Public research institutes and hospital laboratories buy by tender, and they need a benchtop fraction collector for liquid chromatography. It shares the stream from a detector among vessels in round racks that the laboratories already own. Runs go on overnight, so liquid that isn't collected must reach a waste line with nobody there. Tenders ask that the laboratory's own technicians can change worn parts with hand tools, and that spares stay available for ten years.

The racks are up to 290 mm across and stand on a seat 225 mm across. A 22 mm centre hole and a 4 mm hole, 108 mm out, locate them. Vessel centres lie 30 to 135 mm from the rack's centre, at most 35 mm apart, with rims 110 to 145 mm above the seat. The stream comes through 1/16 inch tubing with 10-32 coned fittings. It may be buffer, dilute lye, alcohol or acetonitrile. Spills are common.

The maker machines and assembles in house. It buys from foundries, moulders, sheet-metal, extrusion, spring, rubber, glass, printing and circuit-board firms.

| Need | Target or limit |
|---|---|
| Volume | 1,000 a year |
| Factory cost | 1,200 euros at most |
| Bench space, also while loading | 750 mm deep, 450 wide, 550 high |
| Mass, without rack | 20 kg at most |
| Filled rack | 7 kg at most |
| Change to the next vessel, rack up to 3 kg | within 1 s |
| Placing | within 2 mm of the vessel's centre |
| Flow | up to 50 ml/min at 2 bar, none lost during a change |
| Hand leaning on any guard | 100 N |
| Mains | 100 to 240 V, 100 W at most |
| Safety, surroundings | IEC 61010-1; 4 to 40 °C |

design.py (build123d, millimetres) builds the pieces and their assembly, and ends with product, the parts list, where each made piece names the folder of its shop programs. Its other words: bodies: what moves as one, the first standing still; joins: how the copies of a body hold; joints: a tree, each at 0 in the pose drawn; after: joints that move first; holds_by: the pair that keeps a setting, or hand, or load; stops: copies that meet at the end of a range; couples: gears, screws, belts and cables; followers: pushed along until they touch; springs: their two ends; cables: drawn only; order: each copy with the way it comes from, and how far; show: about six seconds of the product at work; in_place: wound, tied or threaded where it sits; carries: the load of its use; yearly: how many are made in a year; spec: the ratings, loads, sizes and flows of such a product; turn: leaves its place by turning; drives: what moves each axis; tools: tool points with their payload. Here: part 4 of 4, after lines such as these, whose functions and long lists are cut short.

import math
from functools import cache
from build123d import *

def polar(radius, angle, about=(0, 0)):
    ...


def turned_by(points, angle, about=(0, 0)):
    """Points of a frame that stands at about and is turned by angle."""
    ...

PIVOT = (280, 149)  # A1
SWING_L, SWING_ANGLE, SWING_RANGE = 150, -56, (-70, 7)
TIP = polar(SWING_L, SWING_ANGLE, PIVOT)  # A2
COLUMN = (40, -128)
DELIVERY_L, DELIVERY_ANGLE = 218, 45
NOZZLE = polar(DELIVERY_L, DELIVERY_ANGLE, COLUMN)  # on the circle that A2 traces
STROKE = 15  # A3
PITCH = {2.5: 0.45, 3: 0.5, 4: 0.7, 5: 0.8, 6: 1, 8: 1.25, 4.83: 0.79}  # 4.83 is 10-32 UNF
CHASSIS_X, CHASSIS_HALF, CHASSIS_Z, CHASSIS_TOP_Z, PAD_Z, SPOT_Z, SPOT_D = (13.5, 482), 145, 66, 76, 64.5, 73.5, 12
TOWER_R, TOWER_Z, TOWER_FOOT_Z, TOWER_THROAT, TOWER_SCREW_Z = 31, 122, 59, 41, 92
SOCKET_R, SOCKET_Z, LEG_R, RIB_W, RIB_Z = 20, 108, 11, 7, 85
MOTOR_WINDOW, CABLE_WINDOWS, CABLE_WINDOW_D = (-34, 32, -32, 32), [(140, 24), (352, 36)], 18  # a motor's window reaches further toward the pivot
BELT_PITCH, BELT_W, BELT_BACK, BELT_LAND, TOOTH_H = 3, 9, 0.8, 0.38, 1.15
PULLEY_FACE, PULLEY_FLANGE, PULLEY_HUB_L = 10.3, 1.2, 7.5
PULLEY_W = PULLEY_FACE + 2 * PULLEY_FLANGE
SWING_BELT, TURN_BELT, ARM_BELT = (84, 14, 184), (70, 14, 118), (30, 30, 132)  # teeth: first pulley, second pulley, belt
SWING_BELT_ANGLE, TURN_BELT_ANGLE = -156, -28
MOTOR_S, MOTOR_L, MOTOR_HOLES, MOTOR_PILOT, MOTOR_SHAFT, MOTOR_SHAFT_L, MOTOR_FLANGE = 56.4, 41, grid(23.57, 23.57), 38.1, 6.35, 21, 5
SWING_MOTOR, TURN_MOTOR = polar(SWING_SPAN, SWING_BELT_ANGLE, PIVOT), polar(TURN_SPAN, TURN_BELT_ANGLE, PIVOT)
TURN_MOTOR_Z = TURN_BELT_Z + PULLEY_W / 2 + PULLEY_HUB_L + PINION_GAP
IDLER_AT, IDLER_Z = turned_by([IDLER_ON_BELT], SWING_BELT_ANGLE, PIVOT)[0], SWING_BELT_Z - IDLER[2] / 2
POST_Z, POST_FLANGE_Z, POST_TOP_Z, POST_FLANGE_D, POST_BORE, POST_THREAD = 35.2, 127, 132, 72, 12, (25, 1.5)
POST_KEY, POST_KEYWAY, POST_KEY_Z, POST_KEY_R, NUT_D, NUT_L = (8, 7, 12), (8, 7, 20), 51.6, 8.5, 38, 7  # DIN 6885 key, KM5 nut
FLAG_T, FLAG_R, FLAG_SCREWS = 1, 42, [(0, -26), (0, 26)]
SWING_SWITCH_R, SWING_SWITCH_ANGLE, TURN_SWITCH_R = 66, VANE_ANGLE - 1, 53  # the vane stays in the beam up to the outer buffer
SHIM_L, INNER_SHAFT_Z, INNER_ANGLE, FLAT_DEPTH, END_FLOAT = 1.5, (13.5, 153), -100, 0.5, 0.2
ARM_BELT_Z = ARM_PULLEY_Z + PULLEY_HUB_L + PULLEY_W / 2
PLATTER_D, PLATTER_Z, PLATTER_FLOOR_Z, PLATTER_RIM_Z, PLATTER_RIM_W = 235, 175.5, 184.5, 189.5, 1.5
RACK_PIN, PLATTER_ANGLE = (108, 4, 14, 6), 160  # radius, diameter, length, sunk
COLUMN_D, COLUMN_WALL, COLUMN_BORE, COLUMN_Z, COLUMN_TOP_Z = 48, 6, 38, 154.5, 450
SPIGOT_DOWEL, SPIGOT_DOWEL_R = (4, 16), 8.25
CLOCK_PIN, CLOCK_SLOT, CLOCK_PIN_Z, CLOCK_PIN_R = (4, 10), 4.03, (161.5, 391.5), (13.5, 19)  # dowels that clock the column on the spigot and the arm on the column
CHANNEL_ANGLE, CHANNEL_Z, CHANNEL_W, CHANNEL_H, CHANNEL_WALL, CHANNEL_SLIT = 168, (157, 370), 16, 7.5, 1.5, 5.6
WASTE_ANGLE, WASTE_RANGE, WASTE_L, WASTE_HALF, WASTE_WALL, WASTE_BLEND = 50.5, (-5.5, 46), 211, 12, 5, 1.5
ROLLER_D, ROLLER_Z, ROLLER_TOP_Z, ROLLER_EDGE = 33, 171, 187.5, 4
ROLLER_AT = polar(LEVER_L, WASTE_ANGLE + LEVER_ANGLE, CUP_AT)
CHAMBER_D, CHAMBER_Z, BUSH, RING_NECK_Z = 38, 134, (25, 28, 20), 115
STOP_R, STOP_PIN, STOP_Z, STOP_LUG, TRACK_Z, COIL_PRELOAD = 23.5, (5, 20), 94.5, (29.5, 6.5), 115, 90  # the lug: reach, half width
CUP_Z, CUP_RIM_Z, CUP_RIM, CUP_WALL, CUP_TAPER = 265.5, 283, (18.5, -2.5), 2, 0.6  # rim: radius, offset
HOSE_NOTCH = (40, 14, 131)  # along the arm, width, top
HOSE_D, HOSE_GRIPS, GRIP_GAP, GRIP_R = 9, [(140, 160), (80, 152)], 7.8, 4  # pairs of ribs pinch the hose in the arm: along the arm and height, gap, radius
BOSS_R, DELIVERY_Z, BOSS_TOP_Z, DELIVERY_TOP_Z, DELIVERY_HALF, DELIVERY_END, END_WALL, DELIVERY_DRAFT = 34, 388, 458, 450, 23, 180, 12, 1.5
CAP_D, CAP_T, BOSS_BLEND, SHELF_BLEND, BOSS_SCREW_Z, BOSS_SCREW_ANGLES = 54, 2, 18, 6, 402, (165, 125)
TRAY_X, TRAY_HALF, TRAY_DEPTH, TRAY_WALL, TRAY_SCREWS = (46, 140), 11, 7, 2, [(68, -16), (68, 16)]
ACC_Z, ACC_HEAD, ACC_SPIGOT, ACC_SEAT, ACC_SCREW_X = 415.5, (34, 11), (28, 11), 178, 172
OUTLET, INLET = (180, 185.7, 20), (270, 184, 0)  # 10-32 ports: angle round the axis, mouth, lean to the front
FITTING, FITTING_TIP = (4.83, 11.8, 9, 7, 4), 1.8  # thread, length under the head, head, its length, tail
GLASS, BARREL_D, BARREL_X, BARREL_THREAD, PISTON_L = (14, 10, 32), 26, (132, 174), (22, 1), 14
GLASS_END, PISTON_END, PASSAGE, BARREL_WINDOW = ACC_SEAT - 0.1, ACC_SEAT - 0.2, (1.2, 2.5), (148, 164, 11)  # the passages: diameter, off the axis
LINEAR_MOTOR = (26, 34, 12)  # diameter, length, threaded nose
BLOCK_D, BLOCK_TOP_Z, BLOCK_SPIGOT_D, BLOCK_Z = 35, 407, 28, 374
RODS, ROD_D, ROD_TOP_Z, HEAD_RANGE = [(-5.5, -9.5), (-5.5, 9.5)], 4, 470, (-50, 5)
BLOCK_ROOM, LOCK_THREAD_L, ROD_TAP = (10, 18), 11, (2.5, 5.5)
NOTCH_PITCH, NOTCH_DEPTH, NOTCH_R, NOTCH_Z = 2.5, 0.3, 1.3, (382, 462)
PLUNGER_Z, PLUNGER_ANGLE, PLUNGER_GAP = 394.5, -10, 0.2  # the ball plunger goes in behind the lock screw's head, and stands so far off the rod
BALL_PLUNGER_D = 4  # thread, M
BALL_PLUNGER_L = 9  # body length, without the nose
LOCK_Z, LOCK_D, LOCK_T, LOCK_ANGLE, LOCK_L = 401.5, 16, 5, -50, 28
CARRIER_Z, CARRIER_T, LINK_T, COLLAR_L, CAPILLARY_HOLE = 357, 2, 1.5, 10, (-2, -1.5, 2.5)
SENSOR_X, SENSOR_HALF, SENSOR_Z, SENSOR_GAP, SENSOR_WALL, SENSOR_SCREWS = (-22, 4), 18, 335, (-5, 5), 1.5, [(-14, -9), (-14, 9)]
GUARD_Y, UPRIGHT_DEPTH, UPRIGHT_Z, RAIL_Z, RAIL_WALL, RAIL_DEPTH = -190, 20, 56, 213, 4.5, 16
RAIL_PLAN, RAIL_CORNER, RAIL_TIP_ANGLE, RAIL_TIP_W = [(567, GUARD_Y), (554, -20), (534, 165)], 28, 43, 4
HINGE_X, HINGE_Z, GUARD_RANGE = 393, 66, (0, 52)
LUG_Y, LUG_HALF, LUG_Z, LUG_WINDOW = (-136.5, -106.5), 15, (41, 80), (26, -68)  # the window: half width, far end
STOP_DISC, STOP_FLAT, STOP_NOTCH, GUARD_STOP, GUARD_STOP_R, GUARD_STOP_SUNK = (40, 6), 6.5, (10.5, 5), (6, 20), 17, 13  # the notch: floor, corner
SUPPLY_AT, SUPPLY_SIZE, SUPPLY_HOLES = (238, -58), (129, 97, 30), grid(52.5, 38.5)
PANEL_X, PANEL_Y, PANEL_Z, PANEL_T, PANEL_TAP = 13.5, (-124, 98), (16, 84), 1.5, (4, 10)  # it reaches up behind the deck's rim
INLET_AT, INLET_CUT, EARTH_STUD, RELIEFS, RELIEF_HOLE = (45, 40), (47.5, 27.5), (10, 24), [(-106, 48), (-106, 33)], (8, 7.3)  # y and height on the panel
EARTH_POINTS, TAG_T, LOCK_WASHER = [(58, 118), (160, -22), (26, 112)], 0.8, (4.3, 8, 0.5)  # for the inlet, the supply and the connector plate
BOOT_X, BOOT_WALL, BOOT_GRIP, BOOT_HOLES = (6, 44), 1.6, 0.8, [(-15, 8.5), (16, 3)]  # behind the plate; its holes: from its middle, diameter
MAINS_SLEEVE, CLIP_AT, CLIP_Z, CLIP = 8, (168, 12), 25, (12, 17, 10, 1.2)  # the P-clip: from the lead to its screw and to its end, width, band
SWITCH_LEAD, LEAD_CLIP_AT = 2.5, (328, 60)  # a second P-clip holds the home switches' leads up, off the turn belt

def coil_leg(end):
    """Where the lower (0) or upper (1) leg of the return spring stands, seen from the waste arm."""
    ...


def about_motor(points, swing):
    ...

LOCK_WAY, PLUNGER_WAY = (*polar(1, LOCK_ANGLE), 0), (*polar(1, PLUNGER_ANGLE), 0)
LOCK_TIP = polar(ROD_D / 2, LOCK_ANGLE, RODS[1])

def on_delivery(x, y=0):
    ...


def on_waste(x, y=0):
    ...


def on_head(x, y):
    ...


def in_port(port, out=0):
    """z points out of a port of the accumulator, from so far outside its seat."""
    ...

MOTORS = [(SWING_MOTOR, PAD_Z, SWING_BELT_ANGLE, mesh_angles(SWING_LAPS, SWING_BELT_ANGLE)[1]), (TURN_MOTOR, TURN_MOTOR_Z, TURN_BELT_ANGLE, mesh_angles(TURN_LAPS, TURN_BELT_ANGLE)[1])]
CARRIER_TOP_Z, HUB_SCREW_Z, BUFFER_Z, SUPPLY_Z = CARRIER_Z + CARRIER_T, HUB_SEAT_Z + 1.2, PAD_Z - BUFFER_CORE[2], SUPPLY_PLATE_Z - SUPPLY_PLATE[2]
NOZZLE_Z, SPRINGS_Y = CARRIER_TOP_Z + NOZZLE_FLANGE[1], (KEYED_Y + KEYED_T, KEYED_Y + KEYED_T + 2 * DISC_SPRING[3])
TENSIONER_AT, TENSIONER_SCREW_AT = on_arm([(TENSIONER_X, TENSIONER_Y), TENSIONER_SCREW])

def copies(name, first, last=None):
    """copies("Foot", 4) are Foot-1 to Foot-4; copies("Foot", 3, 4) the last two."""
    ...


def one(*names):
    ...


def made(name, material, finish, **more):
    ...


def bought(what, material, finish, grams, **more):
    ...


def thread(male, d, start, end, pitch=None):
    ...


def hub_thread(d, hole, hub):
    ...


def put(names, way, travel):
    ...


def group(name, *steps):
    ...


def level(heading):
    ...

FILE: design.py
def hinge(name, on, moves, at, z, **more):
    return {"name": name, "type": "hinge", "on": on, "moves": moves, "at": [*at, z], "axis": [0, 0, 1], **more}


def cable(d, finish, *points):
    """Points are (x, y, z) on the base, or (x, y, z, body); the cable runs smoothly through them."""
    spots = [Vector(*p[:3]) for p in points]
    legs = [(b - a).normalized() for a, b in zip(spots, spots[1:])]
    ways = [legs[0], *[(a + b).normalized() for a, b in zip(legs, legs[1:])], legs[-1]]
    return {"d": d, "finish": finish, "through": [[p[3] if len(p) > 3 else "base", list(p[:3]), list(way)] for p, way in zip(points, ways)]}


def up_the_column(side, relief, plug):
    """From the board through a strain relief, up the channel and into the delivery arm."""
    y, z = relief
    in_channel = turned_by([(COLUMN_D / 2 + CHANNEL_H / 2, 4.6 * side)], CHANNEL_ANGLE, COLUMN)[0]
    round_column = [(*polar(30 + 2 * side, DELIVERY_ANGLE + a, COLUMN), DELIVERY_Z - 4) for a in (85, 55, 28)]
    return [(plug, -84, 47), (plug - 2, -92, 36), (35, y + 1, z), (24, y, z), (PANEL_X, y, z), (2, y, z), (-13 + 2 * side, y - 5, z + 15), (-13 + 2 * side, -116 - 3 * side, 100), (6, in_channel[1], 138),
            *[(*in_channel, h) for h in (CHANNEL_Z[0] - 2, CHANNEL_Z[0] + 15, CHANNEL_Z[1] - 15, CHANNEL_Z[1])], *round_column,
            (*on_delivery(TRAY_X[0], 2 * side), DELIVERY_Z - 3)]


def port_point(port, out):
    return tuple(in_port(port, out).position)


def port_way(port):
    return tuple(in_port(port, 1).position - in_port(port).position)


def in_sleeve(aside):
    """The mains lead's points from the inlet's boot through the clip."""
    x, y, z, low = PANEL_X + BOOT_X[1], INLET_AT[0] + BOOT_HOLES[0][0], INLET_AT[1], CLIP_Z - CLIP[3] - MAINS_SLEEVE / 2
    return [(x - 3, y + aside, z), (x + 6, y + aside, z), (105, y + 6 + aside, low + 2), (132, y + 6 + aside, low), *[(CLIP_AT[0] - CLIP[0] + aside, CLIP_AT[1] + along, low) for along in (4, -16)]]


def in_lead_clip(side):
    """A home switch's lead, at both ends of its clip."""
    (x, y), (reach, _, wide, band) = LEAD_CLIP_AT, CLIP
    return [(x - reach + side * SWITCH_LEAD / 2, y + along, PAD_Z - band - SWITCH_LEAD) for along in (wide / 2, -wide / 2)]


def at_tag(i):
    return *polar(13, -90, EARTH_POINTS[i]), PAD_Z - 1.5


def to_terminal(i):
    """A wire's last two points, at the supply's terminal i."""
    x, y, z = SUPPLY_AT[0] - SUPPLY_SIZE[0] / 2, SUPPLY_AT[1] + 9.5 * i, SUPPLY_Z - 20
    return (x - 2, y, z - 0.5), (x + 8, y, z)


UP, DOWN, IN, OUT, ALONG, BACK = (0, 0, 1), (0, 0, -1), (0, 1, 0), (0, -1, 0), level(DELIVERY_ANGLE), level(DELIVERY_ANGLE + 180)
SHELL, COATED, BLACK, STEEL, STAINLESS, ALLOY = "#45433f plastic", "#3d3e39 paint", "black plastic", "free-cutting steel 11SMnPb30", "stainless steel 303", "aluminium 6061-T6"
WETTED_RUBBER = "rubber EPDM"  # bears buffers, lye, alcohols, acetone and acetonitrile
STEPPER = "NEMA stepper motor 23, 56 x 41, D shaft 6.35, 0.55 N m, 2 A"
BACK_IDLER = "smooth idler pulley 16 x 11 on ball bearings, sleeve bore 5"
DETENT = "ball plunger M4 x 9, slot, stainless steel, 4 to 9 N"
SUPPLY = "enclosed power supply 24 V 108 W, 4.5 A, 129 x 97 x 30, with terminal cover"
LINEAR = "captive linear stepper actuator 26 mm, 19 mm stroke, 50 N, 0.35 A"
# Set screws, the ball plunger, the locknut and the screws in turning parts go in with medium threadlocker; the tensioner's stud is bonded in its eccentric with the strong kind.
STANDARD = {
    "ISO7045 M4x16": ["Foot screw"], "ISO7045 M4x10": ["Panel screw", "Earth screw", "Plate screw", "Clip screw"], "ISO7045 M5x10": ["Hub screw"],
    "ISO7045 M3x10": ["Home switch screw"], "ISO7045 M3x8": ["Cover screw", "Platter screw", "Arm cover screw", "Board screw"], "ISO7045 M3x6": ["Flag screw", "Index switch screw"],
    "ISO7045 M3x4": ["Supply screw"],  # a screw may enter the supply by 2 at most
    "ISO7045 M2.5x6": ["Channel screw", "Head screw"], "TAPPING 3.5x19": ["Deck screw"],
    "ISO4762 M3x8": ["Nose screw"], "ISO4762 M3x25": ["Cup screw"], "ISO4762 M4x12": ["Bracket screw"], "ISO4762 M4x14": ["Motor screw"], "ISO4762 M4x35": ["Post screw"],
    "ISO4762 M5x20": ["Idler screw"], "ISO4762 M6x20": ["Buffer screw"], "ISO4762 M8x25": ["Spigot screw"],
    "ISO4026 M3x5": ["Motor set screw"], "ISO4026 M4x6": ["Pulley set screw"], "ISO4026 M4x8": ["Accumulator set screw"], "ISO4026 M4x25": ["Tensioner screw"], "ISO4026 M5x5": ["Column set screw"], "ISO4026 M5x6": ["Post set screw"],
    "ISO4026 M5x8": ["Tower set screw", "Boss set screw"], "ISO10511 M4": ["Motor nut", "Earth nut"], "ISO10511 M10": ["Hinge nut"], "ISO7089 M6": ["Buffer washer"], "ISO7089 M10": ["Hinge washer"], "STUD M4x10": ["Earth stud"],
    "ISO4032 M4": ["Tensioner nut"], "ISO7089 M4": ["Tensioner washer"],
    "ORING 22x1.5": ["Cup seal"], "ORING 41x1.5": ["Pivot cap seal"],
    "BEARING 6005": ["Pivot bearing outer", "Pivot bearing inner"], "BEARING 688": ["Small bearing outer", "Small bearing inner"],
    "BEARING 6001": ["Platter bearing outer", "Platter bearing inner", "Tensioner bearing outer", "Tensioner bearing inner"],
}
pair = lambda bearing, i: [f"{bearing} bearing outer-{i}", f"{bearing} bearing inner-{i}"]

product = {
    "name": "Benchtop fraction collector with swing-arm turntable",
    "yearly": 1000,
    "pieces": {
        **made("Chassis", "aluminium A356", "cast aluminium"),
        **made("Tub", "PC-ABS V0", "#504f4b plastic"),
        **made("Deck", "PP V0", SHELL),
        **made("Outer spacer", ALLOY, "aluminium"),
        **made("Inner spacer", ALLOY, "aluminium"),
        **made("Pulley spacer", ALLOY, "aluminium"),
        **made("Platter spacer", ALLOY, "aluminium"),
        **made("Pivot post", STEEL, "blackened steel"),
        **made("Swing vane", "stainless steel 304", "stainless steel"),
        **made("Index flag", "stainless steel 304", "stainless steel"),
        **made("Inner shaft", STAINLESS, "stainless steel"),
        **made("Motor bracket", "steel DC01", "zinc steel"),
        **made("Swing arm", "aluminium A356", COATED),
        **made("Belt cover", "aluminium 5052-H32", COATED),
        **made("Eccentric", STAINLESS, "stainless steel"),
        **made("Bearing cup", ALLOY, COATED),
        **made("Platter shaft", STAINLESS, "stainless steel"),
        **made("Platter hub", ALLOY, "nickel-plated aluminium"),
        **made("Platter", ALLOY, "nickel-plated aluminium"),
        **made("Hub cap", "acetal (POM)", BLACK),
        **made("Foot ring", "acetal (POM)", BLACK),
        **made("Return spring", "stainless spring steel 301", "stainless steel", flexible=True),
        **made("Waste arm", "aluminium A356", COATED),
        **made("Cup post", ALLOY, COATED),
        **made("Waste cup", "PP", "#20242b plastic"),
        **made("Roller pin", STAINLESS, "stainless steel"),
        **made("Roller", "acetal (POM)", "#20242b plastic"),
        **made("Column spigot", STEEL, "blackened steel"),
        **made("Column", "aluminium 6063-T6", "aluminium"),
        **made("Cable channel", "PVC", "#55585a plastic"),
        **made("Delivery arm", "aluminium A356", "#464645 paint"),
        **made("Column cap", "acetal (POM)", "#464645 plastic"),
        **made("Arm cover", "ABS", BLACK),
        **made("Accumulator head", "PPS-GF40", BLACK),
        **made("Accumulator barrel", "acetal (POM)", BLACK, threads=[thread(True, BARREL_THREAD[0], (0, 0, 35), (0, 0, 42), BARREL_THREAD[1])]),
        **made("Piston", "PTFE", "#b8702e plastic"),
        **made("Head block", ALLOY, "black paint"),
        **made("Toothed rod", "stainless steel 420", "stainless steel"),
        **made("Guide rod", "stainless steel 420", "stainless steel"),
        **made("Rod link", "stainless steel 304", "stainless steel"),
        **made("Head carrier", "stainless steel 304", "stainless steel"),
        **made("Nozzle bush", "stainless steel 316", "stainless steel"),
        **made("Sensor housing", "PPSU", "#665a22 plastic"),
        **made("Guard upright", "aluminium A356", "#3d3e3c paint"),
        **made("Guard rail", "aluminium A356", "#272d35 paint"),
        **made("Hinge shaft", "alloy steel 42CrMo4", "blackened steel"),
        **made("Keyed washer", "stainless steel 304", "stainless steel"),
        **made("Supply plate", "galvanised steel DX51D", "zinc steel"),
        **made("Controller board", "FR4", "green"),
        **made("Connector plate", "steel DC01", "zinc steel"),
        **made("Pivot cap", ALLOY, COATED),
        **{name: {"bought": size} for size, names in STANDARD.items() for name in names},
        "Head seal": {"bought": "ORING 14x1.5", "material": WETTED_RUBBER},
        "Piston seal": {"bought": "ORING 7.2x1.5", "material": WETTED_RUBBER},
        "Foot": bought("rubber foot 20 x 10, screw hole M4, 9 kg", "rubber", "black rubber", 3.4),
        "Stop buffer": bought("rubber sleeve 10 x 14 x 10", "rubber NBR", "black rubber", 0.9),
        "Buffer core": bought("plain spacer 6.4 x 10 x 10", "steel", "zinc steel", 3.6),
        **{name: bought(f"hardened dowel pin {d} m6 x {length}, steel, ISO 8734", "hardened steel, 60 HRC", "ground steel", round(d * d * length / 162, 1))
           for name, (d, length) in (("Stop pin", STOP_PIN), ("Spigot dowel", SPIGOT_DOWEL), ("Clocking dowel", CLOCK_PIN), ("Guard stop", GUARD_STOP))},
        "Rack pin": bought("dowel pin ISO 2338 4 m6 x 14, stainless", "stainless steel 316", "stainless steel", 1.4),
        "Hinge pin": bought("slotted spring pin ISO 8752 4 x 20, heavy duty, 11.24 kN", "spring steel", "blackened steel", 1.172),
        "Hinge bush": bought("wrapped composite bush 12 x 14 x 10", "steel", "tin-plated steel", 3),
        "Friction washer": bought("friction washer 12.2 x 26 x 1.5", "phenolic laminate", "brown plastic", 0.9),
        "Disc spring": bought("disc spring 20 x 10.2 x 0.8 of series B, pressed from 1.35 to 0.95", "spring steel 51CrV4", "blackened steel", 1.46),
        "Post key": bought("parallel key DIN 6885 B 8 x 7 x 12", "steel C45", "steel", 5.3),
        "Hub key": bought("parallel key, round ends, 4 x 3 x 8", "steel C45", "steel", 0.7),
        "Locknut": bought("bearing locknut KM5, M25 x 1.5", "steel", "steel", 32, threads=[thread(False, POST_THREAD[0], (0, 0, 0), (0, 0, NUT_L), POST_THREAD[1])]),
        "Shaft spacer": bought("bearing spacer ring 8.1 x 10.6 x 1.5", "stainless steel 304", "stainless steel", 0.4),
        "Rod collar": bought("plain sleeve 4.1 x 6 x 10", "stainless steel 303", "stainless steel", 1.2),
        "Stop sleeve": bought("thin-wall tube 4.05 x 5 x 13", "stainless steel 304", "stainless steel", 0.7),
        "Ball plunger": bought(DETENT, STAINLESS, "stainless steel", 0.67, threads=[thread(True, BALL_PLUNGER_D, (0, 0, 0), (0, 0, -BALL_PLUNGER_L))]),
        "Plunger ball": bought(DETENT, "hardened stainless steel 440C", "stainless steel", 0.064),
        "Wave washer": bought("wave spring washer for bearing 6001, 27.6 x 23 x 0.3, 40 N", "spring steel", "blackened steel", 0.43, flexible=True),
        "Hub washer": bought("large washer ISO 7093 M5", "stainless steel 304", "stainless steel", 1.5),
        "Hub bush": bought("wrapped composite bush 25 x 28 x 20", "steel", "tin-plated steel", 18.7),
        "Swing pulley": bought("timing pulley HTD 3M, 84 teeth, 9 mm belt, bore 25 with keyway", "aluminium 6061", "aluminium", 150),
        "Turn pulley": bought("timing pulley HTD 3M, 70 teeth, 9 mm belt, bore 8", "aluminium 6061", "aluminium", 122,
                              threads=[hub_thread(4, 8, 24), *[thread(False, 3, (*at, PULLEY_HUB_L + PULLEY_W), (*at, PULLEY_HUB_L + PULLEY_W - 7)) for at in FLAG_SCREWS]]),
        "Upper pulley": bought("timing pulley HTD 3M, 30 teeth, 9 mm belt, bore 8, one flange", "aluminium 6061", "aluminium", 24, threads=[hub_thread(4, 8, 22)]),
        "Platter pulley": bought("timing pulley HTD 3M, 30 teeth, 9 mm belt, bore 12", "aluminium 6061", "aluminium", 24, threads=[hub_thread(4, 12, 24)]),
        "Motor pulley": bought("timing pulley HTD 3M, 14 teeth, 9 mm belt, bore 6.35", "aluminium 6061", "aluminium", 7, threads=[hub_thread(3, MOTOR_SHAFT, 16)]),
        **{name: bought(f"timing belt HTD 3M, 9 wide, endless, {belt[2] * BELT_PITCH} long", "rubber", "black rubber", round(belt[2] * 0.059, 1), flexible=True)
           for name, belt in (("Swing belt", SWING_BELT), ("Turn belt", TURN_BELT), ("Arm belt", ARM_BELT))},
        "Idler": bought(BACK_IDLER, STAINLESS, "stainless steel", 10),
        "Idler sleeve": bought(BACK_IDLER, STAINLESS, "stainless steel", 3),
        "Stepper": bought(STEPPER, "laminated steel", "black paint", 445),
        "Stepper shaft": bought(STEPPER, "stainless steel 303", "ground steel", 12),
        "Linear stepper": bought(LINEAR, "steel", "zinc steel", 62, threads=[thread(True, LINEAR_MOTOR[2], (0, 0, 0), (0, 0, 6), 1)]),
        "Stepper rod": bought(LINEAR, "stainless steel 303", "stainless steel", 4, threads=[thread(True, 3, (0, 0, 0), (0, 0, 6))]),
        "Home switch": bought("slotted optical switch, 6 mm gap, 5 V", "PC", BLACK, 3),
        "Drop sensor": bought("optical drop sensor, potted fork, 5 V", "epoxy", BLACK, 8, threads=[thread(False, 2.5, (*at, 0), (*at, -6)) for at in SENSOR_SCREWS]),
        "Glass cylinder": bought("precision-bore glass tube 14 x 10 x 32", "glass", "clear", 5),
        "Fitting": bought("finger-tight fitting 10-32 coned, for 1/16 inch tubing", "PEEK", BLACK, 0.8, threads=[thread(True, FITTING[0], (0, 0, 5.5), (0, 0, FITTING[1]))]),
        "Lock screw": bought("flat knurled thumb screw M3 x 28, head 16", "stainless steel 303", "stainless steel", 10, threads=[thread(True, 3, (0, 0, 0), (0, 0, LOCK_L))]),
        "Rail screw": bought("slotted countersunk screw ISO 2009 M5 x 16", "stainless steel 304", "stainless steel", 2.8, threads=[thread(True, 5, (0, 0, -2.7), (0, 0, -16))]),
        "Power supply": bought(SUPPLY, "aluminium", "aluminium", 340, threads=[thread(False, 3, (*at, 0), (*at, 3)) for at in SUPPLY_HOLES]),
        "Mains inlet": bought("mains inlet C14 with fuse T3.15A and two-pole switch, 250 V 10 A, snaps into 1.5 mm", "PA6", BLACK, 28),
        "Terminal cover": bought(SUPPLY, "PC", "clear", 2),
        "Inlet boot": bought("insulating boot for the mains inlet", "TPE", "black rubber", 13),
        "Cable clip": bought("nylon P-clip for 8 mm, screw M4", "PA6", "white plastic", 0.75, flexible=True),
        "Lead clip": bought("nylon P-clip for 5 mm, screw M4", "PA6", "white plastic", 0.65, flexible=True),
        "Earth washer": bought("toothed lock washer DIN 6797 A 4.3", "spring steel", "zinc steel", 0.1),
        "Strain relief": bought("strain relief bushing, hole 8 x 7.3, round cord 3.8", "PA6", BLACK, 0.5),
        "Earth tag": bought("ring terminal M4 for 1.5 mm2", "copper", "tin", 0.8),
    },

    "bodies": {
        "base": one("Chassis"),
        "swing arm": one("Swing arm", "Pivot post", "Inner spacer", "Pulley spacer", "Post key", "Swing vane", "Swing pulley", "Locknut", "Belt cover", "Bearing cup", "Arm belt", "Eccentric", "Tensioner bearing inner", "Tensioner screw")
        + one("Tensioner washer", "Tensioner nut", "Wave washer", "Pivot cap", "Pivot cap seal") + copies("Pivot bearing inner", 2) + copies("Small bearing outer", 2) + copies("Platter bearing outer", 2) + copies("Post screw", 3) + copies("Cover screw", 4) + copies("Cup screw", 3),
        "inner shaft": one("Inner shaft", "Turn pulley", "Index flag", "Upper pulley") + copies("Small bearing inner", 2) + copies("Shaft spacer", 2) + copies("Flag screw", 2) + copies("Pulley set screw", 2),
        "platter": one("Platter", "Platter hub", "Platter shaft", "Platter pulley", "Platter spacer", "Hub key", "Rack pin", "Hub washer", "Hub screw", "Hub cap")
        + copies("Platter bearing inner", 2) + copies("Platter screw", 3) + ["Pulley set screw-3"],
        "swing rotor": one("Stepper shaft", "Motor pulley", "Motor set screw"),
        "turn rotor": ["Stepper shaft-2", "Motor pulley-2", "Motor set screw-2"],
        "idler": one("Idler"),
        "tensioner": one("Tensioner bearing outer"),
        "waste arm": one("Waste arm", "Hub bush", "Cup post", "Post set screw", "Cup seal", "Waste cup", "Roller pin") + ["Small bearing inner-3"],
        "roller": ["Roller-1", "Small bearing outer-3"],
        "piston": one("Stepper rod", "Piston", "Piston seal"),
        "head": one("Head carrier", "Nozzle bush", "Toothed rod", "Guide rod", "Stop sleeve", "Rod link", "Sensor housing", "Drop sensor") + copies("Rod collar", 2) + copies("Head screw", 6) + ["Fitting-3"],
        "lock": one("Lock screw"),
        "ball": one("Plunger ball"),
        "guard": one("Guard upright", "Guard rail", "Hinge shaft", "Hinge pin", "Keyed washer", "Hinge washer", "Hinge nut") + copies("Rail screw", 2) + copies("Disc spring", 2),
    },
    "joins": [[a, b, "press"] for a, b in (
        ("Pivot bearing outer-1", "Chassis-1"), ("Pivot bearing outer-2", "Chassis-1"), ("Small bearing outer-1", "Pivot post-1"), ("Small bearing outer-2", "Pivot post-1"),
        ("Platter bearing outer-1", "Bearing cup-1"), ("Platter bearing inner-1", "Platter shaft-1"), ("Tensioner bearing inner-1", "Eccentric-1"), ("Rack pin-1", "Platter-1"), ("Hub cap-1", "Platter hub-1"),
        ("Hub bush-1", "Waste arm-1"), ("Roller pin-1", "Waste arm-1"), ("Small bearing inner-3", "Roller pin-1"), ("Small bearing outer-3", "Roller-1"), ("Waste cup-1", "Cup seal-1"), ("Cup seal-1", "Cup post-1"),
        ("Pivot cap seal-1", "Pivot cap-1"), ("Pivot cap seal-1", "Swing arm-1"), ("Inlet boot-1", "Mains inlet-1"), ("Clocking dowel-1", "Column spigot-1"), ("Clocking dowel-2", "Column-1"),
        ("Stop pin-1", "Foot ring-1"), ("Spigot dowel-1", "Chassis-1"), ("Guard stop-1", "Chassis-1"), ("Hinge bush-1", "Chassis-1"), ("Hinge bush-2", "Chassis-1"),
        ("Hinge shaft-1", "Guard upright-1"), ("Hinge pin-1", "Guard upright-1"), ("Nozzle bush-1", "Head carrier-1"), ("Column cap-1", "Delivery arm-1"), ("Earth stud-1", "Connector plate-1"))]
    + [[name, "Connector plate-1", "snap"] for name in one("Mains inlet") + copies("Strain relief", 2)] + [["Sensor housing-1", "Drop sensor-1", "glue"], ["Stop sleeve-1", "Guide rod-1", "glue"]],
    "joints": [
        hinge("swing", "base", "swing arm", PIVOT, TOWER_Z, range=list(SWING_RANGE)),
        hinge("turn", "swing arm", "platter", TIP, PLATTER_Z),
        hinge("inner shaft", "swing arm", "inner shaft", PIVOT, POST_TOP_Z),
        hinge("swing rotor", "base", "swing rotor", SWING_MOTOR, PAD_Z),
        hinge("turn rotor", "base", "turn rotor", TURN_MOTOR, TURN_MOTOR_Z),
        hinge("idler", "base", "idler", IDLER_AT, IDLER_Z),
        hinge("tensioner", "swing arm", "tensioner", TENSIONER_AT, ARM_BELT_Z),
        hinge("waste arm", "base", "waste arm", COLUMN, CHAMBER_Z, range=list(WASTE_RANGE)),
        hinge("roller", "waste arm", "roller", ROLLER_AT, ROLLER_Z),
        {"name": "accumulator", "type": "slide", "on": "base", "moves": "piston", "at": [*on_delivery(PISTON_END), ACC_Z], "axis": list(BACK), "range": [0, STROKE]},
        # One turn frees the rod; the screw has no stop, and comes out if it is turned on
        {"name": "head lock", "type": "screw", "on": "base", "moves": "lock", "at": [*on_head(*LOCK_TIP), LOCK_Z], "axis": list(LOCK_WAY), "pitch": PITCH[3], "range": [0, 360]},
        {"name": "head height", "type": "slide", "on": "base", "moves": "head", "at": [*NOZZLE, LOCK_Z], "axis": [0, 0, 1], "range": list(HEAD_RANGE),
         "after": {"head lock": 360}, "holds_by": one("Lock screw", "Guide rod")},
        {"name": "detent", "type": "slide", "on": "base", "moves": "ball", "at": [*on_head(*polar(ROD_D / 2, PLUNGER_ANGLE, RODS[0])), PLUNGER_Z], "axis": list(PLUNGER_WAY), "range": [0, NOTCH_DEPTH + 0.05]},
        # 750 N from the disc springs on two friction washers give 3.6 N m; the guard's weight gives 0.8 at most.
        {"name": "guard", "type": "hinge", "on": "base", "moves": "guard", "at": [HINGE_X, LUG_Y[0], HINGE_Z], "axis": [0, 1, 0], "range": list(GUARD_RANGE), "holds_by": one("Friction washer", "Hinge shaft")},
    ],
    "stops": [
        *[{"joint": "waste arm", "at": end, "between": one("Waste arm", "Stop pin")} for end in WASTE_RANGE],
        *[{"joint": "guard", "at": end, "between": one("Hinge shaft", "Guard stop")} for end in GUARD_RANGE],
        {"joint": "head height", "at": HEAD_RANGE[0], "between": one("Stop sleeve", "Head block")},
        {"joint": "head height", "at": HEAD_RANGE[1], "between": one("Rod collar", "Head block")},
    ],
    "couples": [
        {"follows": "swing rotor", "drive": "swing", "between": one("Motor pulley", "Swing pulley"), "belt": "Swing belt-1"},
        {"follows": "inner shaft", "drive": "turn", "between": one("Upper pulley", "Platter pulley"), "belt": "Arm belt-1"},
        # The inner shaft's angle on the base counts, its angle in the arm plus the swing
        {"follows": "turn rotor", "drive": "inner shaft", "between": ["Motor pulley-2", "Turn pulley-1"], "belt": "Turn belt-1"},
        {"follows": "idler", "drive": "swing", "between": one("Idler", "Swing pulley"), "belt": "Swing belt-1", "crossed": True},
        {"follows": "tensioner", "drive": "turn", "between": one("Tensioner bearing outer", "Platter pulley"), "belt": "Arm belt-1", "crossed": True},
        {"follows": "roller", "drive": "turn", "between": one("Roller", "Platter"), "friction": True},
    ],
    "followers": [{"joint": "waste arm", "between": one("Roller", "Platter"), "toward": -1}, {"joint": "detent", "between": one("Plunger ball", "Toothed rod"), "toward": -1}],
    "springs": [{"copy": "Return spring-1", "from": ["base", [*on_waste(*coil_leg(0)), SOCKET_Z + 1.5]], "to": ["waste arm", [*on_waste(*coil_leg(1)), CHAMBER_Z + 6]]}],
    # The motors give 0.28 N m at 1.4 A while they run, and 0.39 at the 2 A that the controller sets while they speed up; they hold at 0.9 A.
    # The belts are 6:1 and 5:1, and lose a tenth each.
    "drives": [
        {"joint": "swing", "by": one("Stepper", "Stepper shaft"), "rated": 1.5, "peak": 2.1, "speed": 50, "brake": False},
        {"joint": "turn", "by": ["Stepper-2", "Stepper shaft-2"], "rated": 1.1, "peak": 1.55, "speed": 120, "brake": False, "with": "swing"},
        {"joint": "accumulator", "by": one("Linear stepper", "Stepper rod"), "rated": 40, "peak": 50, "speed": 22, "brake": False},
    ],
    "tools": [{"on": "Platter-1", "at": [*TIP, PLATTER_FLOOR_Z], "payload_kg": 7}],
    "carries": [{"on": one("Platter"), "newtons": 70}],
    # Rails: mains 100-240 V, 1.9 A from the fused, switched inlet, which also cuts the drives; 24 V, 4.5 A from the supply to J1; 5 V, 0.1 A from U2.
    # Swing motor, 2 A at most: driver U4, plug J2. Platter motor, 2 A at most: U5, J3. Accumulator motor, 0.35 A: A1, J4, first grey cable.
    # U1 sets the current of U4 and U5 over SPI, and reads their stall and heat flags and the fault line of A1; on any of them it stops, tells the host and homes again.
    # Swing home switch: J5. Platter index switch: J6. Drop sensor: J7, second grey cable. Host network: J8 and J9 through U3. No brakes, encoders or fans.
    "cables": [
        # Live and neutral run low in a sleeve from the boot to the clip; the motor and sensor leads cross high above them.
        cable(2.4, "brown plastic", (44.5, 30, 33), *in_sleeve(1.3), (160, -22, 26), *to_terminal(3)),
        cable(2.4, "blue plastic", (44.5, 30, 47), *in_sleeve(-1.3), (157, -29, 26), *to_terminal(2)),
        cable(MAINS_SLEEVE, "white plastic", *in_sleeve(0)),
        # Each earth wire has a tag and a screw of its own.
        cable(2.4, "green plastic", (44.5, 61, 40), (59, 61, 40), (70, 76, 42), (60, 92, 55), at_tag(0)),
        cable(2.4, "green plastic", at_tag(1), (159, -46, 57), (161, -49, 45), *to_terminal(1)),
        cable(2.4, "green plastic", at_tag(2), (27, 86, 54), (28, 80, 28), (28, 60, 19), (28, 28, 19), (24, 14, 36), (PANEL_X + PANEL_T + 1.5, EARTH_STUD[0], EARTH_STUD[1] + 12)),
        cable(2.2, "red plastic", (129, -74, 44), (142, -75, 38), *to_terminal(-2)),
        cable(2.2, "black plastic", (129, -70, 44), (142, -69, 38), *to_terminal(-1)),
        cable(3.5, "black plastic", (*about_motor([(0, 28)], True)[0], 97), (*about_motor([(-4, 40)], True)[0], 95), (*CABLE_WINDOWS[0], 80), (*CABLE_WINDOWS[0], 58), (139, -2, 38), (129, -10, 46)),
        cable(3.5, "black plastic", (*about_motor([(0, -28)], False)[0], 80), (*about_motor([(0, -46)], False)[0], 80), (*CABLE_WINDOWS[1], 70), (335, 28, 56), (300, 22, 58), (180, 26, 58), (154, 16, 58), (143, -18, 42), (129, -34, 46)),
        cable(SWITCH_LEAD, "grey plastic", (*polar(SWING_SWITCH_R + 4, SWING_SWITCH_ANGLE, PIVOT), 56), (*polar(SWING_SWITCH_R + 14, SWING_SWITCH_ANGLE, PIVOT), 58), *in_lead_clip(-1), (309, 41, 60), (285, 33, 58), (180, 30, 57), (152, 18, 54), (142, -32, 40), (129, -48, 46)),
        cable(SWITCH_LEAD, "grey plastic", (*polar(TURN_SWITCH_R + 4, TURN_BELT_ANGLE, PIVOT), 35), (330, 114, 37), (325, 106, 38.5), (318, 97, 38.5), (317, 87, 43), (317.5, 75, 56), *in_lead_clip(1),
              (313, 39, 57), (280, 33, 52), (180, 34, 53), (150, 20, 50), (141, -44, 38), (129, -60, 46)),
        cable(3.5, "grey plastic", *up_the_column(1, RELIEFS[1], 55), (*on_delivery(68, 3), DELIVERY_Z + 3), (*on_delivery(92, 6), ACC_Z - 12), (*on_delivery(98, 6), ACC_Z - 8)),
        # The drop sensor's cable has a loop in the arm, which it draws on as the head comes down.
        cable(3.5, "grey plastic", *up_the_column(-1, RELIEFS[0], 42), *[(*on_delivery(x, -5), DELIVERY_Z + z) for x, z in ((57, 7), (59, 24), (71, 36), (83, 24), (90, 7))], (*on_delivery(115), DELIVERY_Z + 1), (*on_delivery(TRAY_X[1] + 2), DELIVERY_Z - 2.5), (*on_delivery(162, -2), 377), (150, -14, 358), (144, -14, 343),
              (155, -12, 341), (*on_head(-18, -29), 349, "head"), (*on_head(-15, -16.5), 351, "head")),
        cable(1.6, "#2f7a4a plastic", port_point(OUTLET, 1), port_point(OUTLET, 28), (171, 4, 470), (177, 10, 488), (190, 24, 484), (*on_head(1, 3), ROD_TOP_Z + 1, "head"), (*on_head(1, 2), 440),
              (*on_head(*CAPILLARY_HOLE[:2]), BLOCK_TOP_Z + 3), (*on_head(*CAPILLARY_HOLE[:2]), BLOCK_Z + BLOCK_ROOM[1]), (*NOZZLE, NOZZLE_Z + 17, "head"), (*NOZZLE, CARRIER_Z - 14, "head")),
        # Ribs hold the hose up in the waste arm; from the arm's notch to the hump it lies free, and follows the swing.
        cable(HOSE_D, "black rubber", *[(*on_waste(x, y), z, "waste arm") for x, y, z in ((WASTE_L, 0, CUP_Z - 7), (WASTE_L + 2.3, 0, 215), (WASTE_L + 2.3, 0, 186), (WASTE_L - 5.6, 0, 166.8), (WASTE_L - 25, 0, 159),
                                                                                          *[(along, 0, high) for along, high in HOSE_GRIPS], (49, -2, 149), (38, 0, 134), (HOSE_NOTCH[0], 10, 119))],
              (13, 0, 110), (11.5, 70, 111), (10, 135, 116), (9, 168, 119)),
    ],
    "order": [
        {"put": one("Chassis")},
        put(pair("Pivot", 1), UP, 65), put("Outer spacer-1", UP, 55), put("Inner spacer-1", UP, 55), put(pair("Pivot", 2), UP, 15), put("Tower set screw-1", level(0), 12),
        put("Spigot dowel-1", DOWN, 20), put(one("Hinge bush", "Guard stop"), OUT, 22), put("Hinge bush-2", IN, 12),
        put("Deck-1", UP, 70), put(copies("Deck screw", 6), DOWN, 25),
        group("post", one("Pivot post"), put(pair("Small", 1), DOWN, 10), put("Inner shaft-1", UP, 130), put(pair("Small", 2), UP, 30), put("Shaft spacer-2", UP, 25),
              put("Upper pulley-1", UP, 25), put("Pulley set screw-2", level(INNER_ANGLE), 12)),
        group("spindle", one("Platter shaft"), put("Platter pulley-1", UP, 60), put("Pulley set screw-3", level(PLATTER_ANGLE), 12), put("Platter spacer-1", UP, 40), put(pair("Platter", 1), DOWN, 10),
              {"put": one("Arm belt"), "in_place": "wound"}),
        group("tensioner", one("Eccentric"), put(pair("Tensioner", 1), DOWN, 16), put("Tensioner screw-1", UP, 12)),
        group("pivot cap", one("Pivot cap"), put("Pivot cap seal-1", DOWN, 6)),
        # The arm belt goes in with the spindle, and the post's pulley rises into its slack loop; to change it, the arm is lifted off the post again.
        group("swing arm", one("Swing arm"), put("Wave washer-1", DOWN, 50), put(pair("Platter", 2), DOWN, 50), put("@spindle", DOWN, 80), put("@post", DOWN, 45), put(copies("Post screw", 3), UP, 40),
              put("@tensioner", DOWN, 55), put("Tensioner washer-1", UP, 10), put("Tensioner nut-1", UP, 10), put("@pivot cap", UP, 10),
              put("Bearing cup-1", DOWN, 25), put(copies("Cup screw", 3), DOWN, 30), put("Belt cover-1", DOWN, 25), put(copies("Cover screw", 4), DOWN, 15)),
        put("@swing arm", UP, 125),
        put("Pulley spacer-1", DOWN, 55), put("Post key-1", level(SWING_ANGLE), 10), put("Swing vane-1", DOWN, 50), put("Swing pulley-1", DOWN, 45), put("Locknut-1", DOWN, 32),
        *[put(copies(name, 2), DOWN, 25) for name in ("Buffer core", "Stop buffer", "Buffer washer", "Buffer screw")],
        put("Home switch-1", level(SWING_SWITCH_ANGLE), 14), put(copies("Home switch screw", 2), DOWN, 20),
        *[step for i, (_, _, _, rotor) in enumerate(MOTORS, 1) for step in (
            group(f"motor {i}", [f"Stepper-{i}", f"Stepper shaft-{i}"], put(f"Motor pulley-{i}", DOWN, 25), put(f"Motor set screw-{i}", level(rotor), 10), put(f"Motor bracket-{i}", DOWN, 30),
                  put(copies("Motor screw", 4 * i - 3, 4 * i), UP, 45), put(copies("Motor nut", 4 * i - 3, 4 * i), DOWN, 10)),
            put(f"@motor {i}", DOWN, 70), put(copies("Bracket screw", 4 * i - 3, 4 * i), DOWN, 20))],
        put(one("Idler", "Idler sleeve"), DOWN, 20), put("Idler screw-1", DOWN, 25), {"put": one("Swing belt"), "in_place": "wound"},
        group("turn pulley", one("Turn pulley"), put("Index flag-1", UP, 10), put(copies("Flag screw", 2), UP, 12)),
        put("Shaft spacer-1", DOWN, 25), put("@turn pulley", DOWN, 30), put("Pulley set screw-1", level(INNER_ANGLE), 12),
        # The index switch stands in the way of both belts: it goes on after them, and comes off to change one.
        {"put": one("Turn belt"), "in_place": "wound"}, put("Home switch-2", DOWN, 30), put(copies("Index switch screw", 2), DOWN, 30),
        group("supply", one("Power supply", "Terminal cover"), put("Supply plate-1", UP, 5), put(copies("Supply screw", 4), UP, 10)), put("@supply", DOWN, 60), put(copies("Plate screw", 4), DOWN, 45),
        put("Controller board-1", DOWN, 50), put(copies("Board screw", 4), DOWN, 15),
        group("connector plate", one("Connector plate"), put("Earth stud-1", level(180), 12), put("Earth tag-4", level(0), 12), put("Earth nut-1", level(0), 12),
              put("Mains inlet-1", level(180), 35), put("Inlet boot-1", level(0), 30), put(copies("Strain relief", 2), level(180), 10)),
        {"put": ["@connector plate"], "path": [[-5, 0, 0], [0, 0, -75]]}, put(copies("Panel screw", 3), level(180), 15),
        *[put(copies(name, 3), DOWN, 15) for name in ("Earth tag", "Earth washer", "Earth screw")], put(one("Cable clip", "Lead clip"), DOWN, 15), put(copies("Clip screw", 2), DOWN, 15),
        group("roller", one("Roller"), put(pair("Small", 3), DOWN, 10)),
        # On the bench the spring goes into the open chamber; the foot ring, turning in the chamber, winds it up, and the stop pin keeps it so.
        group("waste arm", one("Waste arm"), put("Hub bush-1", UP, 25), put("Return spring-1", DOWN, 35), put("Foot ring-1", DOWN, 30), put("Stop pin-1", DOWN, 10),
              put("Cup post-1", UP, 25), put("Post set screw-1", level(WASTE_ANGLE), 12), put("Cup seal-1", UP, 8), put("Waste cup-1", UP, 20), put("Roller pin-1", UP, 20), put("@roller", UP, 12)),
        group("spigot", one("Column spigot"), put("Clocking dowel-1", level(CHANNEL_ANGLE), 10)),
        put("@waste arm", UP, 45), put("@spigot", UP, 90), put("Spigot screw-1", DOWN, 30),
        group("platter", one("Platter"), put("Platter hub-1", DOWN, 25), put(copies("Platter screw", 3), DOWN, 12), put("Rack pin-1", UP, 10)),
        put("Hub key-1", level(PLATTER_ANGLE), 3), put("@platter", UP, 30), put("Hub washer-1", UP, 15), put("Hub screw-1", UP, 25), put("Hub cap-1", UP, 8),
        group("column", one("Column"), put("Clocking dowel-2", ALONG, 10)), put("@column", UP, 70), put(copies("Column set screw", 2), level(CHANNEL_ANGLE), 10), put("Cable channel-1", level(CHANNEL_ANGLE), 10), put(copies("Channel screw", 2), level(CHANNEL_ANGLE), 15),
        group("piston", one("Piston"), put("Piston seal-1", ALONG, 8)),
        group("accumulator", one("Linear stepper", "Stepper rod"), put("Accumulator barrel-1", ALONG, 45), put("Glass cylinder-1", ALONG, 35), put("@piston", ALONG, 20),
              put("Head seal-1", ALONG, 5), put("Accumulator head-1", ALONG, 15)),
        group("head", one("Head carrier"), put("Nozzle bush-1", UP, 12), put(one("Toothed rod", "Guide rod"), UP, 10), put(copies("Head screw", 2), DOWN, 10), put(copies("Rod collar", 2), UP, 115), put("Fitting-3", UP, 12),
              put("Drop sensor-1", DOWN, 10), put(copies("Head screw", 3, 4), UP, 10), put("Sensor housing-1", DOWN, 25)),
        group("delivery arm", one("Delivery arm"), put("@accumulator", ALONG, 110), put("Accumulator set screw-1", DOWN, 35), put("Fitting-1", port_way(OUTLET), 16), put("Fitting-2", port_way(INLET), 16),
              put("Head block-1", UP, 25), put("Nose screw-1", ALONG, 15), put("@head", DOWN, 105), put("Stop sleeve-1", UP, 16), put("Rod link-1", UP, 10), put(copies("Head screw", 5, 6), UP, 10),
              put(one("Ball plunger", "Plunger ball"), PLUNGER_WAY, 20), put("Lock screw-1", LOCK_WAY, 35),
              put("Arm cover-1", DOWN, 15), put(copies("Arm cover screw", 2), DOWN, 12), put("Column cap-1", UP, 10)),
        put("@delivery arm", UP, 70), *[put(f"Boss set screw-{i}", level(DELIVERY_ANGLE + a), 15) for i, a in enumerate(BOSS_SCREW_ANGLES, 1)],
        group("upright", one("Guard upright"), put("Hinge shaft-1", IN, 20), put("Hinge pin-1", DOWN, 25)), {"put": one("Friction washer"), "path": [[0, -9, 0], [0, 0, -45]]}, put("@upright", OUT, 85),
        put("Friction washer-2", IN, 23), put("Keyed washer-1", IN, 22), put("Disc spring-1", IN, 19), put("Disc spring-2", IN, 18), put("Hinge washer-1", IN, 17), put("Hinge nut-1", IN, 15),
        put("Tub-1", DOWN, 85), put(copies("Foot", 4), DOWN, 10), put(copies("Foot screw", 4), DOWN, 25),
        put("Guard rail-1", OUT, 20), put(copies("Rail screw", 2), OUT, 20),
    ],
    "show": [
        {"move": {"swing": -30, "turn": 50}, "seconds": 1},
        {"move": {"turn": 90, "accumulator": 8}, "seconds": 0.6}, {"move": {"accumulator": 0}, "seconds": 0.6},
        {"move": {"swing": -66, "turn": 150, "accumulator": STROKE}, "seconds": 1.1}, {"move": {"accumulator": 0}, "seconds": 1},
        {"move": {"swing": 0, "turn": 0}, "seconds": 2}, {"move": {"guard": GUARD_RANGE[1]}, "seconds": 0.8},
    ],
    "spec": {
        "grams": 16500, "size": [550, 380, 480], "volts": 230, "watts": 100,
        "flows": [{"of": "water", "bar": 2, "in": list(port_point(INLET, 24)), "out": list(port_point(OUTLET, 24)), "open": {"accumulator": 0}, "bore": 1}],
        "loads": [{"on": "Guard rail-1", "newtons": 100, "way": [-1, 0, 0], "at": [*RAIL_PLAN[1], RAIL_Z + 13]}],  # a hand on the middle of the rail
    },
}
